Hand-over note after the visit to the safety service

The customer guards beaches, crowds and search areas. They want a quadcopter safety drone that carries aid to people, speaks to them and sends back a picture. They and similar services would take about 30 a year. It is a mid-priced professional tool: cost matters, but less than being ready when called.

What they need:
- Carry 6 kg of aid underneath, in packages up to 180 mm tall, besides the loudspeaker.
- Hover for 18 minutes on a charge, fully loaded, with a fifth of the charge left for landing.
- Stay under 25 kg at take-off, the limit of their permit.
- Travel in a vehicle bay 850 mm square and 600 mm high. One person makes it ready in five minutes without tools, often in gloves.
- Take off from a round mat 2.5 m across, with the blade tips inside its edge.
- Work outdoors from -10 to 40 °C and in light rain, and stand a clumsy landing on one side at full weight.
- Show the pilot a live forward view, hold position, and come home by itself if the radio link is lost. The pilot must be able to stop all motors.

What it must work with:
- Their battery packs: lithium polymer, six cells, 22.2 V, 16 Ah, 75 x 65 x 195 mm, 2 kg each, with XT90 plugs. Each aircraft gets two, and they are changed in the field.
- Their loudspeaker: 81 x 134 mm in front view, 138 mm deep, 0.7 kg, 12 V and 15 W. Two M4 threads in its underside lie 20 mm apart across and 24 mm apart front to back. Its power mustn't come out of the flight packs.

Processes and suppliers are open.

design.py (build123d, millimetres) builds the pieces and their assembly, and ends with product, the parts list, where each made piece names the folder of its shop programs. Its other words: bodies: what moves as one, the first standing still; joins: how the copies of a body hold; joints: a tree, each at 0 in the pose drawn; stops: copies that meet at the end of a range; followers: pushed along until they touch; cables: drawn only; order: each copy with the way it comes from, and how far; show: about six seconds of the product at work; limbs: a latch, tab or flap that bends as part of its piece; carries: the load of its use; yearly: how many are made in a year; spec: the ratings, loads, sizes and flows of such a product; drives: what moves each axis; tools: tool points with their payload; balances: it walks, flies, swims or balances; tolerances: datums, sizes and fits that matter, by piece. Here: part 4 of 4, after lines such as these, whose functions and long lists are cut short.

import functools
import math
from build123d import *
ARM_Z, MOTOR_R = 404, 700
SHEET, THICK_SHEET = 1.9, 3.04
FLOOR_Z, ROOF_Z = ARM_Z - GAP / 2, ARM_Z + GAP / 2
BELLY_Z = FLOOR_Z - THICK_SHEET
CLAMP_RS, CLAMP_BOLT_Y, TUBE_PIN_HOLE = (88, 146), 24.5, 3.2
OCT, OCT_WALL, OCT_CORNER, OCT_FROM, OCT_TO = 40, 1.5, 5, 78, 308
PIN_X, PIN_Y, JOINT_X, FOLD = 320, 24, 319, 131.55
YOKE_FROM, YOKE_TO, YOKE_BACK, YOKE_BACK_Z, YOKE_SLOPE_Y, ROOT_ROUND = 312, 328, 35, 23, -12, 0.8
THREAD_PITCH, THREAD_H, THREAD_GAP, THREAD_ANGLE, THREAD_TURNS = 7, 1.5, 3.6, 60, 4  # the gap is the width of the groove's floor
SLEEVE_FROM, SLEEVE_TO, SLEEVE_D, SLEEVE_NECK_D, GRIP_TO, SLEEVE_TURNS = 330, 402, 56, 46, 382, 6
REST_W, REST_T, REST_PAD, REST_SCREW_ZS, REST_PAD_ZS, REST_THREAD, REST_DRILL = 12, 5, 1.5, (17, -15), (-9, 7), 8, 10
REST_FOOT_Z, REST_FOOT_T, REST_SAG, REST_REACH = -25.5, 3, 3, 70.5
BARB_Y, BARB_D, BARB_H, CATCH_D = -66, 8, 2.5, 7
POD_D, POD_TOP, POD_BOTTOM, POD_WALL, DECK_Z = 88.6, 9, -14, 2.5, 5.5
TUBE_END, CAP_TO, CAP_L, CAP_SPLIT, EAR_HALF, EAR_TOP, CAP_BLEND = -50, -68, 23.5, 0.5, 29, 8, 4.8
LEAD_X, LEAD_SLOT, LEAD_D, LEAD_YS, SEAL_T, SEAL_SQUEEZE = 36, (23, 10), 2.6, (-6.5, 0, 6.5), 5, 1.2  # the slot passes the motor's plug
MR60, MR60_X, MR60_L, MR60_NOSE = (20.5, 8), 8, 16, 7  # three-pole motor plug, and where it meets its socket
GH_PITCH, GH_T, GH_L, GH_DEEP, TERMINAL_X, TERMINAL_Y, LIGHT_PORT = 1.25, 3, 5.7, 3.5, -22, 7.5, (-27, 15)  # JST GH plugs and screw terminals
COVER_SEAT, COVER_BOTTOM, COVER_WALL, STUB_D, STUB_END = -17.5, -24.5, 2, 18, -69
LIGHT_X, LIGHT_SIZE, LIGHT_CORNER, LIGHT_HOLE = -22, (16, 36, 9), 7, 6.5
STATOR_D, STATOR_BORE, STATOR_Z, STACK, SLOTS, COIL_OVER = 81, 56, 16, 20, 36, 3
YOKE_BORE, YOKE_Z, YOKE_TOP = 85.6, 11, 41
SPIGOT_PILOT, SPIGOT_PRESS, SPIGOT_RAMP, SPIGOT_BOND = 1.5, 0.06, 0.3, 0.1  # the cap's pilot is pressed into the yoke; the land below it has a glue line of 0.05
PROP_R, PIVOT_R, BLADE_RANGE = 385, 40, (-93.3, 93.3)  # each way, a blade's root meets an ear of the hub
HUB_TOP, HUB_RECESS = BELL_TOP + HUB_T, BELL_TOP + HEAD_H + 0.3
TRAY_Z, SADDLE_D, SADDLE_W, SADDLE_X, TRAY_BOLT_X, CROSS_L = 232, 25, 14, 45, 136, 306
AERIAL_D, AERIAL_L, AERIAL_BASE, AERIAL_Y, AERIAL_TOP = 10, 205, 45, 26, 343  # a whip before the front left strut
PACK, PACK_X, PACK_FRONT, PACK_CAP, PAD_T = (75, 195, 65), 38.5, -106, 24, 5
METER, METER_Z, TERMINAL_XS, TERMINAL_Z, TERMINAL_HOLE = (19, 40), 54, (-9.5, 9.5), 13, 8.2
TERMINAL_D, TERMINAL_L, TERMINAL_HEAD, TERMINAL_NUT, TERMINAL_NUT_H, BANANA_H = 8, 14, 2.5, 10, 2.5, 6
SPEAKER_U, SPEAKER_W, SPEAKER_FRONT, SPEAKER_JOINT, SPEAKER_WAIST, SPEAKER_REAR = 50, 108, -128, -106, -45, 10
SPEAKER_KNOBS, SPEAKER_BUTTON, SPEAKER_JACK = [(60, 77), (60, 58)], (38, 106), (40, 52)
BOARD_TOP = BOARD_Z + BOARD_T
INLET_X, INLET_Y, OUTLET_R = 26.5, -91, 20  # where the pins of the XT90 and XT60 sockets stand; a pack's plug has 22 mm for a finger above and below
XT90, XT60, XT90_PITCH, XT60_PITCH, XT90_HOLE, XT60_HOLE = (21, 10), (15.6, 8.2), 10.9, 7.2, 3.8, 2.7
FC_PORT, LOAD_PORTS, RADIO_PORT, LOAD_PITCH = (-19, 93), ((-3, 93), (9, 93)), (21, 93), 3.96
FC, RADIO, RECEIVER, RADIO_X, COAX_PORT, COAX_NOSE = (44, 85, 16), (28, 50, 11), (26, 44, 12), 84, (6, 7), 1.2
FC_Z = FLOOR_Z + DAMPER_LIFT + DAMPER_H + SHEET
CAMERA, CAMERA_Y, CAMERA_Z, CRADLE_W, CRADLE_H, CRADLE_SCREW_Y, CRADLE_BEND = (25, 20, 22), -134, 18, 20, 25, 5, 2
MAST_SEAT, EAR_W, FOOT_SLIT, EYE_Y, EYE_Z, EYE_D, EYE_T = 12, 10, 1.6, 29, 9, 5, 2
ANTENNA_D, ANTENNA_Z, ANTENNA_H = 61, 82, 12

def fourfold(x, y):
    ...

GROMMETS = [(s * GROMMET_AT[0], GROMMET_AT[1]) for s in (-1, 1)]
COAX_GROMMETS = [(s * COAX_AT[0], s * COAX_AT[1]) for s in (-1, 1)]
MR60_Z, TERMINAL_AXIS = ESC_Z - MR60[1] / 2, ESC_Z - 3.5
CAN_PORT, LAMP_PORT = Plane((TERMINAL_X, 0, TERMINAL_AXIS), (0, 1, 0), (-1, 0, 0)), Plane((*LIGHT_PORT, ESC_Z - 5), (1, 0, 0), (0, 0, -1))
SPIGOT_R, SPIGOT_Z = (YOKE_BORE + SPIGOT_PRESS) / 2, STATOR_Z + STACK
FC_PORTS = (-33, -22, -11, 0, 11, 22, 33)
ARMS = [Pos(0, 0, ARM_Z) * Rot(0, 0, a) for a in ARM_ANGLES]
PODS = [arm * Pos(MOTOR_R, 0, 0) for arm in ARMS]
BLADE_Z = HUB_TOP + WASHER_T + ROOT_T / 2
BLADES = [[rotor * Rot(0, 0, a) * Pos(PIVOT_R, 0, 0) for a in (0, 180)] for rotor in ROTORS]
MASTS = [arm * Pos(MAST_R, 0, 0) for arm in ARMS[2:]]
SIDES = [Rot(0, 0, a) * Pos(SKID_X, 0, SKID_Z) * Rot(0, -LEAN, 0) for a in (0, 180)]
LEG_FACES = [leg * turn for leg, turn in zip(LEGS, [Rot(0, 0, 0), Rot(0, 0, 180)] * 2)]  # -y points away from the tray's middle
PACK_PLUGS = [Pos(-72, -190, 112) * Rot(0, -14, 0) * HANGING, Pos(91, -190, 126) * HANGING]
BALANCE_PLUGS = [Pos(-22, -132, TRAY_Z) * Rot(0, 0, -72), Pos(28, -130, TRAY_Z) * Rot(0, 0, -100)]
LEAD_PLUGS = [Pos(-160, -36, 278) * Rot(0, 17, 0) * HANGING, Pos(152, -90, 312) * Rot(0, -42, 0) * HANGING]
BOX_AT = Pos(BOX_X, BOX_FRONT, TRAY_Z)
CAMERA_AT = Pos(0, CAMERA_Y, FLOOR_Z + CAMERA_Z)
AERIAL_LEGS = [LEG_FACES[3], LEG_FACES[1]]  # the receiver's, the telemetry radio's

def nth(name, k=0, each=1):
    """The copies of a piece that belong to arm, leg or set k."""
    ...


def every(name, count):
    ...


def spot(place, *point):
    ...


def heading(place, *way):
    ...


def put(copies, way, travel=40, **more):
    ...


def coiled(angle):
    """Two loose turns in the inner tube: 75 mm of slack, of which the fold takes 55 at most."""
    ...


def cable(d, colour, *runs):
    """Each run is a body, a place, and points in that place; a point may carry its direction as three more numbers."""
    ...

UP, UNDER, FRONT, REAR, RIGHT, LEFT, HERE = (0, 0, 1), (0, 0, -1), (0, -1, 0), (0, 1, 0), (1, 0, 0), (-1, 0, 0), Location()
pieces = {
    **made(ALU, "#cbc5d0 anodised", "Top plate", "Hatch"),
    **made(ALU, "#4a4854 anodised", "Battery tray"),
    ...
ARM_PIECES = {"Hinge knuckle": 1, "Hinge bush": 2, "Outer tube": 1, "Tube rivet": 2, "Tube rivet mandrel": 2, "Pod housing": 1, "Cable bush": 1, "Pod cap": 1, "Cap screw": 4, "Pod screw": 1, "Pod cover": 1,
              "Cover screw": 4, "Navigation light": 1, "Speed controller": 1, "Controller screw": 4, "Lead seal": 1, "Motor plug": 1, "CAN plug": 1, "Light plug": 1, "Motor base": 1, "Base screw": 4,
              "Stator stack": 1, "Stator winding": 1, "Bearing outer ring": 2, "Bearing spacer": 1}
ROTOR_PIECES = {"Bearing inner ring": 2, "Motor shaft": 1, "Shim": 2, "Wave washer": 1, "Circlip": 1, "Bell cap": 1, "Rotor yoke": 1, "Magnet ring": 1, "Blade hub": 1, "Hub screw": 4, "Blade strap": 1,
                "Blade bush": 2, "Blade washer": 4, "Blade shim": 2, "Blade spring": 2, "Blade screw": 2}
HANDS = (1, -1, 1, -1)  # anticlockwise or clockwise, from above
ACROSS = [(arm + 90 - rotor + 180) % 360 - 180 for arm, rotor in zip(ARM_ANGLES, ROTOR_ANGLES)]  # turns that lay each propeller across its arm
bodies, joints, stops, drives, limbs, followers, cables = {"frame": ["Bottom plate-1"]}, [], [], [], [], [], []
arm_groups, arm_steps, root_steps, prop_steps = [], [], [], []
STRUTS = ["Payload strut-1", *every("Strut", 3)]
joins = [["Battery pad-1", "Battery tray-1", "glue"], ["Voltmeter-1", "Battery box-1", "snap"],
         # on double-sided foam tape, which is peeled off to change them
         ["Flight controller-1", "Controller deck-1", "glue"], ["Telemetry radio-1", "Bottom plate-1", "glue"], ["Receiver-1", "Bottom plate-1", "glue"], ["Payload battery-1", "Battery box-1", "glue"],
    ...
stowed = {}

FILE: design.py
for k, (arm, pod, hand) in enumerate(zip(ARMS, PODS, HANDS)):
    n, out, side = k + 1, heading(arm, 1, 0, 0), heading(arm, 0, 1, 0)
    inward, back = heading(arm, -1, 0, 0), heading(arm, 0, -1, 0)
    one = lambda name: f"{name}-{n}"
    blades = nth("Blade CCW" if hand > 0 else "Blade CW", k // 2, 2)
    bodies[f"arm {n}"] = [c for name, each in ARM_PIECES.items() for c in nth(name, k, each)]
    bodies[f"sleeve {n}"] = [one("Lock sleeve"), one("Sleeve ring")]
    bodies[f"rotor {n}"] = [c for name, each in ROTOR_PIECES.items() for c in nth(name, k, each)]
    stowed[n] = {f"sleeve {n}": 360 * SLEEVE_TURNS, f"rotor {n}": ACROSS[k], f"blade {n}a": 90, f"blade {n}b": -90}
    joints += [{"name": f"fold {n}", "type": "hinge", "on": "frame", "moves": f"arm {n}", "at": spot(arm, PIN_X, PIN_Y, 0), "axis": UP, "range": [0, FOLD],
                "after": {**stowed[n], f"rotor {n % 4 + 1}": ACROSS[n % 4]},
                "holds_by": [one("Lock sleeve"), one("Hinge fork")]},  # when open; folded, the catch on the next arm's rest holds it
               {"name": f"sleeve {n}", "type": "screw", "on": f"arm {n}", "moves": f"sleeve {n}", "at": spot(arm, SLEEVE_FROM, 0, 0), "axis": out, "pitch": THREAD_PITCH,
                "range": [0, 360 * SLEEVE_TURNS], "comes_out": True, "holds_by": [one("Sleeve ring"), one("Outer tube")]},  # off its thread it stays on the tube
               {"name": f"rotor {n}", "type": "hinge", "on": f"arm {n}", "moves": f"rotor {n}", "at": spot(pod, 0, 0, STATOR_Z), "axis": UP}]
    for letter, copy, at, washer in zip("ab", blades, BLADES[k], nth("Blade washer", k, 4)[2:]):
        bodies[f"blade {n}{letter}"] = [copy]
        joints.append({"name": f"blade {n}{letter}", "type": "hinge", "on": f"rotor {n}", "moves": f"blade {n}{letter}", "at": spot(at, 0, 0, BLADE_Z), "axis": UP,
                       "range": list(BLADE_RANGE), "holds_by": [washer, copy]})  # the rotation draws it straight against the drag
        stops += [{"joint": f"blade {n}{letter}", "at": a, "between": [copy, one("Blade hub")]} for a in BLADE_RANGE]
    spring_root = (PIN_X, -YOKE_BACK - REST_T - 2, REST_FOOT_Z - REST_SAG - REST_FOOT_T / 2)
    limbs.append({"name": f"catch {n}", "of": one("Arm rest"), "box": [[PIN_X - REST_W, -REST_REACH - 1, -YOKE_BACK], [PIN_X + REST_W, spring_root[1], REST_FOOT_Z + BARB_H + 1]],
                  "at": spot(arm, *spring_root), "axis": out, "range": [0, 6]})
    followers.append({"joint": f"catch {n}", "between": [f"catch {n}", f"Pod cover-{(k - 1) % 4 + 1}"], "toward": -1})
    stops += [{"joint": f"fold {n}", "at": 0, "between": [one("Hinge knuckle"), one("Hinge fork")]},
              {"joint": f"fold {n}", "at": FOLD, "between": [one("Pod housing"), f"Arm rest-{n % 4 + 1}"]},
              {"joint": f"sleeve {n}", "at": 0, "between": [one("Lock sleeve"), one("Hinge knuckle")]}]
    # 100 rpm/V is 0.095 N m/A: 27 A of phase current all day, 65 A for seconds while it speeds up; 14 kg of thrust at 3840 rpm take 4.9 N m, and 55 A from the packs
    drives.append({"joint": f"rotor {n}", "by": [one("Stator stack"), one("Magnet ring")], "rated": 2.6, "peak": 6.2, "speed": 3840 * 6, "brake": False})
    outer_rings, inner_rings, clamps, bushes = nth("Bearing outer ring", k, 2), nth("Bearing inner ring", k, 2), nth("Root saddle", k, 2) + nth("Root cap", k, 2), nth("Hinge bush", k, 2)
    joins += [[one(a), one(b), how] for a, b, how in (
        ("Root collar", "Inner tube", "glue"), ("Hinge fork", "Inner tube", "glue"), ("Hinge knuckle", "Outer tube", "glue"), ("Pod housing", "Outer tube", "clamp"), ("Pod cap", "Outer tube", "clamp"),
        ("Fork button", "Hinge fork", "glue"), ("Cable bush", "Pod housing", "snap"), ("Lead seal", "Pod housing", "press"), ("Navigation light", "Pod cover", "glue"),
        ("Motor plug", "Speed controller", "press"), ("CAN plug", "Speed controller", "press"), ("Light plug", "Speed controller", "press"),
        ("Stator stack", "Motor base", "glue"), ("Motor shaft", "Bell cap", "press"), ("Rotor yoke", "Bell cap", "press"), ("Magnet ring", "Rotor yoke", "glue"))]
    # high-strength retaining compound (Loctite 638) on the bare, degreased land and bore; the bore is wiped, and the bond cures for a day before the magnets go in
    joins.append([one("Rotor yoke"), one("Bell cap"), "glue"])
    # the bearings' rings are a light push fit; lip, spacer and circlip locate them, and the wave washer closes the stack
    joins += [[c, one(other), how] for copies, other, how in ((bushes, "Hinge knuckle", "press"), (outer_rings, "Motor base", "press"), (inner_rings, "Motor shaft", "press")) for c in copies]
    rivets, washers, shims = [nth("Rivet", 3 * k + i, 2) + nth("Rivet mandrel", 3 * k + i, 2) for i in range(3)], nth("Blade washer", k, 4), nth("Shim", k, 2)
    tube_rivets = [nth("Tube rivet", 2 * k + i) + nth("Tube rivet mandrel", 2 * k + i) for i in range(2)]
    foot = [put(f"Mast foot-{k - 1}", inward, 130), put(f"Foot screw-{k - 1}", back), put(f"Foot nut-{k - 1}", side)] if k > 1 else []
    arm_groups += [
        {"group": f"bell {n}", "steps": [{"put": [one("Bell cap")]}, put(one("Motor shaft"), UP, 55), put(one("Rotor yoke"), UNDER), put(one("Magnet ring"), UNDER),
                                         put(shims[0], UNDER), put(one("Wave washer"), UNDER)]},
        # The shaft is pressed into the upper bearing while the bore below is open, on a tube that backs the inner ring.
        # The lower bearing follows, pushed on both rings, with the base held by its tapped holes and an anvil on the shaft's head: no force passes the balls.
        {"group": f"motor {n}", "steps": [{"put": [one("Motor base")]}, put([outer_rings[1], inner_rings[1]], UNDER), put([one("Stator stack"), one("Stator winding")], UP), put(f"@bell {n}", UP, 50),
                                          put(one("Bearing spacer"), UNDER), put([outer_rings[0], inner_rings[0]], UNDER), put(shims[1], UNDER), put(one("Circlip"), UNDER)]},
        {"group": f"pod {n}", "steps": [{"put": [one("Pod housing")]}, put(one("Cable bush"), inward, 55), put(f"@motor {n}", UP), put(nth("Base screw", k, 4), UNDER), put(one("Lead seal"), UNDER),
                                        put(one("Speed controller"), UNDER), put(nth("Controller screw", k, 4), UNDER),
                                        {"put": [one("Motor plug")], "path": [[(MR60_NOSE + 1) * v for v in out], [0, 0, -30]]}]},
        {"group": f"cover {n}", "steps": [{"put": [one("Pod cover")]}, put(one("Navigation light"), UNDER)]},
        {"group": f"inner arm {n}", "steps": [{"put": [one("Inner tube")]}, put(one("Hinge fork"), out, 60), *map(put, rivets, (UP, side, back)), put(one("Fork button"), UP), *foot,
                                              put(one("Root collar"), inward, 100), put(one("Arm rest"), back), put(nth("Rest screw", k, 2), back)]},
        {"group": f"outer arm {n}", "steps": [{"put": [one("Hinge knuckle")]}, put(bushes[0], UP), put(bushes[1], UNDER), put(one("Outer tube"), out, 85), *map(put, tube_rivets, (side, back))]},
        {"group": f"lock {n}", "steps": [{"put": [one("Lock sleeve")]}, put(one("Sleeve ring"), out, 15)]}]
    root_steps += [put(f"@inner arm {n}", UP, 70), put(clamps[2:], UP)]
    arm_steps += [put(f"@outer arm {n}", side, 70), put(one("Hinge pin"), UP, 75), put(one("Hinge washer"), UNDER), put(one("Hinge nut"), UNDER),
                  {"put": [f"@lock {n}"], "path": [[v * THREAD_PITCH * SLEEVE_TURNS for v in out], [v * 290 for v in out]], "lead": THREAD_PITCH, "at": spot(arm, SLEEVE_FROM, 0, 0)},
                  put(f"@pod {n}", out, 50), put(one("Pod screw"), UNDER), put(one("Pod cap"), UP), put(nth("Cap screw", k, 4), UP),
                  # the arm's cables are drawn through and joined while the pod is still open
                  {"put": [one("CAN plug")], "path": [[(GH_DEEP + 1) * v for v in inward], [0, 0, -30]]}, put(one("Light plug"), UNDER), put(f"@cover {n}", UNDER), put(nth("Cover screw", k, 4), UNDER)]
    prop_steps += [put(one("Blade hub"), UP), put(nth("Hub screw", k, 4), UP), put(washers[:2], UP), put(blades, UP), put(nth("Blade bush", k, 2), UP), put(washers[2:], UP),
                   put(nth("Blade shim", k, 2), UP), put(nth("Blade spring", k, 2), UP), put(one("Blade strap"), UP), put(nth("Blade screw", k, 2), UP)]
    plug_z, plug_end = BOARD_TOP + XT60[1] / 2 - ARM_Z, OUTLET_R + 30
    for s, colour in ((1, "red"), (-1, "black")):  # 12 AWG, to screw terminals under the pod's cover
        cables.append(cable(4.2, colour, ("frame", arm, (plug_end, s * 3.6, plug_z, 1, 0, 0), (CLAMP_RS[0], s * 5.5, -5), *coiled(s * 35 - 90), (280, s * 3, -3), (OCT_TO, s * 3, -3, 1, 0, 0)),
                            (f"arm {n}", arm, (SLEEVE_FROM + 20, s * 3, -3, 1, 0, 0)), (f"arm {n}", pod, (TUBE_END - 10, s * 3, -6, 1, 0, 0), (-42, s * 3.2, -6, 1, 0, 0), (TERMINAL_X, s * TERMINAL_Y, TERMINAL_AXIS, 1, 0, 0))))
    sx, sy = fourfold(1, 1)[k]
    cables.append(cable(3, "grey", ("frame", HERE, (sx * (FC[0] / 2 - 1.5), sy * FC_PORTS[-1], FC_Z + FC[2] / 2, sx, 0, 0)),
                        ("frame", arm, (OCT_FROM, sx * sy * 9, 9, 1, 0, -0.1), (92, sx * sy * 7, 9), *coiled(90), (280, 0, 3), (OCT_TO, 0, 3, 1, 0, 0)),
                        (f"arm {n}", arm, (SLEEVE_FROM + 20, 0, 3, 1, 0, 0)), (f"arm {n}", pod, (TUBE_END - 10, 0, -1, 1, 0, 0), (-44, 0, -2, 1, 0, -0.2), (TERMINAL_X + GH_DEEP - GH_L, 0, TERMINAL_AXIS, 1, 0, 0))))
    cables += [cable(LEAD_D, "black", (f"arm {n}", pod, (MR60_X + MR60_L, y, MR60_Z, 1, 0, 0), (LEAD_X, y, POD_TOP - SEAL_T, 0, 0, 1), (LEAD_X, y, STATOR_Z - COIL_OVER, 0, 0, 1))) for y in LEAD_YS]
    # a loop of the light's lead lets the cover down 60 mm, to reach its plug
    cables.append(cable(1.5, "grey", (f"arm {n}", pod, (*LIGHT_PORT, LAMP_PORT.origin.Z + GH_DEEP - GH_L, 0, 0, -1), (-32, 11, -16, -0.3, -1, -0.1), (-31, -10, -17), (-23, -15, -17.5, 1, 0, 0), (-14, -6, -17.5),
                                      (-9, 0, -17, 0, 1, 0.1), (-15, 4, -14.5, -1, -0.3, 0), (LIGHT_X, 0, COVER_BOTTOM + 3, 0, 0, -1), (LIGHT_X, 0, COVER_BOTTOM, 0, 0, -1))))

# Rails:
#   44.4 V, 32 A hovering, 51 A with the payload: two packs, put in series through two shunts and the 200 A main fuse. Pulling either plug cuts the drives.
#     The flight controller reads the shunts, and holds the current to 90 A, which lifts 1.4 times the take-off weight. It lets the drives' peak of 220 A pass for 3 s,
#     which warms a plug's contact by 20 K and is 110% of the fuse, so that only a short circuit opens it. The packs have no protection board: it lands at 3.5 V a cell.
#   5 V 2 A from the power board, behind a 2 A fuse: flight controller, and through it the receiver and both antennas.
#   12 V 3 A from the power board, behind a 2 A fuse: telemetry radio, through it the camera, and the two spare payload leads, each behind a 1 A fuse of its own.
#   11.1 V 2 A from the blue box: loudspeaker and voltmeter, each switched off by a key of its own.
# Each motor: three phase leads with a plug to the speed controller in its pod, which takes 44.4 V, 55 A at most, by two 12 AWG wires from an XT60 outlet, and its commands by a CAN cable;
# it starts softly, reports its current over CAN and feeds the navigation light. No brakes, no encoders. Receiver and radio each have a coaxial lead to a whip on a leg.
# If the link is lost, the motors keep running: the aircraft hovers for 3 s, then flies home by GNSS and lands, or lands where it is if it has no fix.
# Only the pilot's guarded stop switch, held for a second, stops all four over CAN.
FC_SIDE, FC_MID = FC[0] / 2 - 1.5, FC_Z + FC[2] / 2
for s, colour in ((-1, "red"), (1, "black")):
    cables += [cable(6, colour, ("frame", HERE, (-72 + 3.2 * s, PACK_FRONT, 283, 0, -1, -0.3), (-78 + 3.2 * s, -150, 262), (-87 + 3.2 * s, -186, 205)), ("frame", PACK_PLUGS[0], (0, 3.2 * s, 0, 1, 0, 0))),
               cable(6, colour, ("frame", HERE, (68 - 3.2 * s, PACK_FRONT, 292, 0.2, -1, -0.1), (80 - 3.2 * s, -152, 268), (88 - 3.2 * s, -186, 215)), ("frame", PACK_PLUGS[1], (0, -3.2 * s, 0, 1, 0, 0))),
               cable(3, colour, ("frame", HERE, (-10 + 1.6 * s, PACK_FRONT, 256, -0.5, -1, 0)), ("frame", BALANCE_PLUGS[0], (0, 2 * s, 3.5, 1, 0, -0.6))),
               cable(3, colour, ("frame", HERE, (9 + 1.6 * s, PACK_FRONT, 266, 0.6, -1, -0.3)), ("frame", BALANCE_PLUGS[1], (0, 2 * s, 3.5, 1, 0, -0.8))),
               *[cable(3, colour, ("frame", HERE, (port[0] + s * LOAD_PITCH / 2, port[1], BOARD_TOP, 0, 0, 1), (way * 8 + 2 * s, 78 + way * s, 419), (way * 28 + 2 * s, 50, 426.5), (way * 42 + 2 * s, 24 + way * s, 426.5),
                                   (way * 62, 4 + way * 2 * s, 425), (way * 94, y + way * 1.5 * s, 408), (x, y + way * 1.5 * s, FLOOR_Z + 6, 0, 0, -1), (x, y + way * 1.5 * s, BELLY_Z - 3, 0, 0, -1), *hanging),
                       ("frame", plug, (0, *end, 1, 0, 0)))
                 for way, port, (x, y), plug, hanging, end in zip((-1, 1), LOAD_PORTS, GROMMETS, LEAD_PLUGS, ([(-128, -22 - 2 * s, 346), (-150, -36 - 2 * s, 315)],
                                                                  [(128 + 2 * s, -28, 356), (148 + 2 * s, -64, 352), (134 + 2 * s, -92, 336)]), ((0, 2 * s), (2 * s, 0)))],
               cable(1.6, colour, ("frame", BOX_AT, (-8 + 3 * s, 24, 30, 0, -1, 0), (TERMINAL_XS[s > 0], TERMINAL_L + 5, TERMINAL_Z, 0, 0, -1))),
               cable(1.6, colour, ("frame", BOX_AT, (-8 + 3 * s, 24, METER_Z, 0, -1, 0), (4 * s, 12, METER_Z, 0, -1, 0)))]
cables += [
    cable(3, "grey", ("frame", HERE, (*FC_PORT, BOARD_TOP, 0, 0, 1), (-25, 76, 414), (-34, 50, 415), (-37, 31, FC_MID - 3), (-FC_SIDE, FC_PORTS[5], FC_MID, 1, 0, 0))),
    cable(2.5, "black", ("frame", HERE, (*RADIO_PORT, BOARD_TOP, 0, 0, 1), (26, 76, 414), (36, 46, 415), (47, 22, 417), (60, 7, 411), (60, 2.5, 392), (RADIO_X - RADIO[0] / 2 + 1.5, 2.5, FLOOR_Z + RADIO[2] / 2, 1, 0, -0.3))),
    cable(3, "grey", ("frame", HERE, (FC_SIDE, 0, FC_MID, 1, 0, 0), (54, -1, 416), (59, -1.5, 396), (RADIO_X - RADIO[0] / 2 + 1.5, -1.5, FLOOR_Z + RADIO[2] / 2, 1, 0, -0.3))),
    cable(3, "grey", ("frame", HERE, (-FC_SIDE, 0, FC_MID, -1, 0, 0), (-54, 0, 416), (-60, 0, 396), (RECEIVER[0] / 2 - RADIO_X - 1.5, 0, FLOOR_Z + RECEIVER[2] / 2, -1, 0, -0.3))),
    cable(2.5, "black", ("frame", CAMERA_AT, (0, CAMERA[1] / 2, 0, 0, 1, 0)), ("frame", HERE, (6, -112, 390), (18, -80, 384), (30, -42, 383), (58, -21, 388), (84, -16, 394), (106, 0, 396), (111, 2, 387),
                                                                              (RADIO_X + RADIO[0] / 2 - 1.5, 1, FLOOR_Z + RADIO[2] / 2, -1, 0, 0))),
    *[cable(1.8, "black", ("frame", HERE, (x, s * (unit[1] / 2 + COAX_NOSE), FLOOR_Z + COAX_PORT[1], 0, s, 0), (x, y, FLOOR_Z - 1, 0, 0, -1), (x, y + s * 3, BELLY_Z - 7), (x - s * 4, s * 62, 358), (x + s * 8, s * 86, 364)),
            ("frame", leg, (0, -AERIAL_Y, AERIAL_TOP + 16, 0, 0, -1), (0, -AERIAL_Y, AERIAL_TOP, 0, 0, -1)))
      for s, unit, (x, y), leg in zip((-1, 1), (RECEIVER, RADIO), COAX_GROMMETS, AERIAL_LEGS)],
    *[cable(3, "black", ("frame", HERE, (s * FC_SIDE, FC_PORTS[2], FC_MID, s, 0, 0), (s * 70, -10, 424), (s * 120, -20, 420), (s * 150, -62, 406)),
            ("frame", mast, (0, s * EYE_Y, EYE_Z - 2, 0, 0, 1), (0, s * EYE_Y, EYE_Z + 4, 0, 0, 1), (0, s * 20, 48), (0, s * 20, ANTENNA_Z, 0, 0, 1)))
      for s, mast in zip((-1, 1), MASTS)],
    cable(3.5, "black", ("frame", BOX_AT, (TERMINAL_XS[1], -TERMINAL_HEAD - BANANA_H, TERMINAL_Z, 0, -1, 0), (32, -26, 14), (66, -14, 30)), ("frame", SIDES[0], (22, -112, 190), (18, -142, 165), (26, -148, 100), (SPEAKER_JACK[0], SPEAKER_FRONT + 2, SPEAKER_JACK[1], 0, 1, 0))),
    cable(2.5, "red", ("frame", BOX_AT, (TERMINAL_XS[0], -TERMINAL_HEAD - BANANA_H, TERMINAL_Z, 0, -1, 0), (14, -30, 8), (64, -20, 24)), ("frame", SIDES[0], (16, -122, 188), (14, -140, 150), (24, SPEAKER_FRONT + 2, 118, 0, 1, 0))),
]

gear_groups, gear_steps = [], [{"put": ["Battery tray-1"]}]
for n, (way, saddles, clamps) in enumerate(((FRONT, (4, 3), (1, 4)), (REAR, (1, 2), (2, 3))), 1):
    gear_groups.append({"group": f"beam {n}", "steps": [{"put": [f"Cross tube-{n}"]}, put(f"Tray saddle-{saddles[0]}", RIGHT, 120), put(f"Tray saddle-{saddles[1]}", LEFT, 120),
                                                        put(f"Tray clamp-{clamps[0]}", RIGHT), put(f"Tray clamp-{clamps[1]}", LEFT)]})
    gear_steps.append(put(f"@beam {n}", way, 130))
gear_steps += [put(every("Tray bolt", 8), UP), put(every("Tray nut", 8), UNDER)]
for k, (frame, struts) in enumerate(zip(SIDES, (STRUTS[:2], STRUTS[2:]))):
    along, down, ends = heading(frame, 0, 0, 1), heading(frame, 0, 0, -1), (heading(frame, 0, -1, 0), heading(frame, 0, 1, 0))
    gear_groups.append({"group": f"skid {k + 1}", "steps": [
        {"put": [f"Skid-{k + 1}"]}, *[put(c, way, 220) for c, way in zip(nth("Skid tee", k, 2), ends)], put(nth("Skid bolt", k, 2), heading(frame, 1, 0, 0)), put(nth("Skid nut", k, 2), heading(frame, -1, 0, 0)),
        *[put(c, way, travel) for name, travel in (("Skid plug", 20), ("Skid foam", 190)) for c, way in zip(nth(name, k, 2), ends)]]})
    saddles = [put(saddle, down, 160) for saddle in every("Bracket saddle", 2)[::-1] if k == 0]
    gear_steps += [put(struts, down, 200), put(f"Aerial holder-{2 - k}", along, 70), put(nth("Leg socket", k, 2), along), *saddles, put(f"@skid {k + 1}", down, 45)]
for k, face in enumerate(LEG_FACES):
    gear_steps += [put([f"Strut bolt-{k + 1}", f"Strut bolt-{k + 5}", f"Socket bolt-{k + 1}"], heading(face, 0, -1, 0)), put([f"Strut nut-{k + 1 + 4 * i}" for i in range(3)], heading(face, 0, 1, 0), 15)]

LEG_OUT, LEG_IN, LEG_DOWN = (heading(SIDES[0], *way) for way in (RIGHT, LEFT, UNDER))
order = [
    *gear_groups, *arm_groups,
    {"group": "power board", "steps": [{"put": ["Power board-1"]}, put(every("Battery inlet", 2) + every("Arm outlet", 4), UP), put(every("Post", 6) + every("Fuse stud", 2), UNDER), put(every("Board screw", 6), UP),
                                       put("Main fuse-1", UNDER), put(every("Fuse washer", 2), UNDER), put(every("Fuse screw", 2), UNDER)]},
    {"group": "blue box", "steps": [{"put": ["Battery box-1"]}, put(every("Terminal nut", 2), REAR, 100), put(["Voltmeter-1", "Plus terminal-1", "Minus terminal-1"], FRONT),
                                    put("Payload battery-1", REAR, 80), put("Battery box lid-1", REAR), put(every("Lid screw", 4), REAR)]},
    {"group": "body", "steps": [{"put": ["Bottom plate-1"]}, put(every("Spacer", 8) + every("Hatch spacer", 4) + every("Root saddle", 8) + every("Grommet", 4), UP, 60),
                                put(every("Bottom screw", 12) + every("Saddle screw", 16) + nth("Tube screw", 1, 4), UNDER)]},
    *gear_steps, put("Battery pad-1", UP), put("@body", UP, 60), put(every("Socket screw", 12), UP, 60), *root_steps,
    put("Top plate-1", UP), put(nth("Tube screw", 0, 4) + every("Clamp screw", 16) + every("Top screw", 8), UP), *arm_steps,
    # The electrics go into the closed frame, from the rear, the sides and the hatch, and come out the same way.
    put("@power board", REAR, 260), *[{"put": [f"Arm plug-{k + 1}"], "path": [[9 * v for v in heading(arm, 1, 0, 0)], [0, 0, 50]]} for k, arm in enumerate(ARMS)],
    put(every("Damper post", 4), UP, 65), put(every("Bottom screw", 22)[12:], UNDER), put(every("Damper", 4), UP, 60), put("Controller deck-1", UP), put(every("Deck screw", 4), UP), put("Flight controller-1", UP),
    *[{"put": [unit], "path": [[0, 0, 5], [way * 70, 0, 0]]} for unit, way in (("Telemetry radio-1", 1), ("Receiver-1", -1))], {"put": every("Lead tie", 2), "in_place": "tied"},
    put("Camera cradle-1", UP, 60), put(every("Cradle screw", 2), UP), put(every("Cradle nut", 2), UNDER), put(["Camera-1", "Camera lens-1"], FRONT), put("Camera screw-1", RIGHT, 15), put("Camera screw-2", LEFT, 15),
    put(every("Mast", 2), UP), put(every("Antenna", 2), UP),
    *[step for n, leg in enumerate(AERIAL_LEGS, 1) for step in ({"put": [f"Aerial-{n}"], "path": [[45 * v for v in heading(leg, *UNDER)], [30 * v for v in heading(leg, *FRONT)]]},
                                                                put(f"Holder screw-{n}", heading(leg, *RIGHT), 20))],
    put("Payload bracket-1", LEG_OUT), put(every("Bracket bolt", 2), LEG_OUT), put(every("Bracket nut", 2), LEG_IN),
    put(["Loudspeaker case-1", "Loudspeaker panel-1", *every("Loudspeaker knob", 2), "Loudspeaker switch-1"], LEG_OUT, 90), put(every("Loudspeaker screw", 2), LEG_DOWN, 15),
    {"put": ["Loudspeaker tie-1"], "in_place": "tied"}, {"put": ["@blue box"], "path": [[0, 0, 5], [0, -170, 0]]}, {"put": every("Box tie", 2), "in_place": "tied"},
    *[put([f"Battery pack-{n}", f"Battery pack end-{n}"], FRONT, 280) for n in (1, 2)], {"put": every("Pack strap", 2), "in_place": "tied"},
    put(every("Balance plug", 2) + every("Pack plug", 2) + ["Plus plug-1", "Minus plug-1"], FRONT, 60), put("Payload plug-1", LEFT), put("Payload plug-2", FRONT),
    *prop_steps, put("Hatch-1", UP), put([f"Top screw-{n}" for n in range(9, 13)], UP),
]

STOWED = {joint: value for pose in stowed.values() for joint, value in pose.items()}
PEAK_THRUST = 172  # N, the most that a drive of this class gives; the four arms are alike
product = {
    "name": "Folding heavy-lift safety quadcopter",
    "yearly": 30,
    "pieces": pieces, "bodies": bodies, "joins": joins, "joints": joints, "stops": stops, "limbs": limbs, "followers": followers, "drives": drives, "cables": cables, "order": order,
    "tools": [{"on": "Battery tray-1", "at": [0, 0, TRAY_Z - SHEET], "payload_kg": 6}],
    "balances": True,
    "tolerances": {"Bell cap": {"features": [{"at": [SPIGOT_R, 0, YOKE_TOP - SPIGOT_PILOT / 2], "size": "js7"}]},
                   "Rotor yoke": {"features": [{"at": [YOKE_BORE / 2, 0, YOKE_TOP - SPIGOT_PILOT / 2], "size": "JS7"}]}},
    "carries": [{"on": ["Battery tray-1"], "newtons": 60}],
    "show": [{"move": STOWED, "seconds": 1},
             {"move": {f"fold {n}": FOLD for n in stowed}, "seconds": 1},
             {"move": {f"fold {n}": 0 for n in stowed}, "seconds": 1},
             {"move": {joint: 0 for joint in STOWED}, "seconds": 1},
             {"light": True, "seconds": 0.2},
             {"move": {f"rotor {n}": hand * 1800 for n, hand in zip(stowed, HANDS)}, "seconds": 2.6, "steady": True}],
    "spec": {"grams": 14800, "volts": 44.4, "watts": 1900, "run_hours": 0.3,
             "loads": [{"on": "Blade hub-1", "newtons": PEAK_THRUST, "way": UP, "at": spot(PODS[0], 0, 0, HUB_TOP)}]},
}
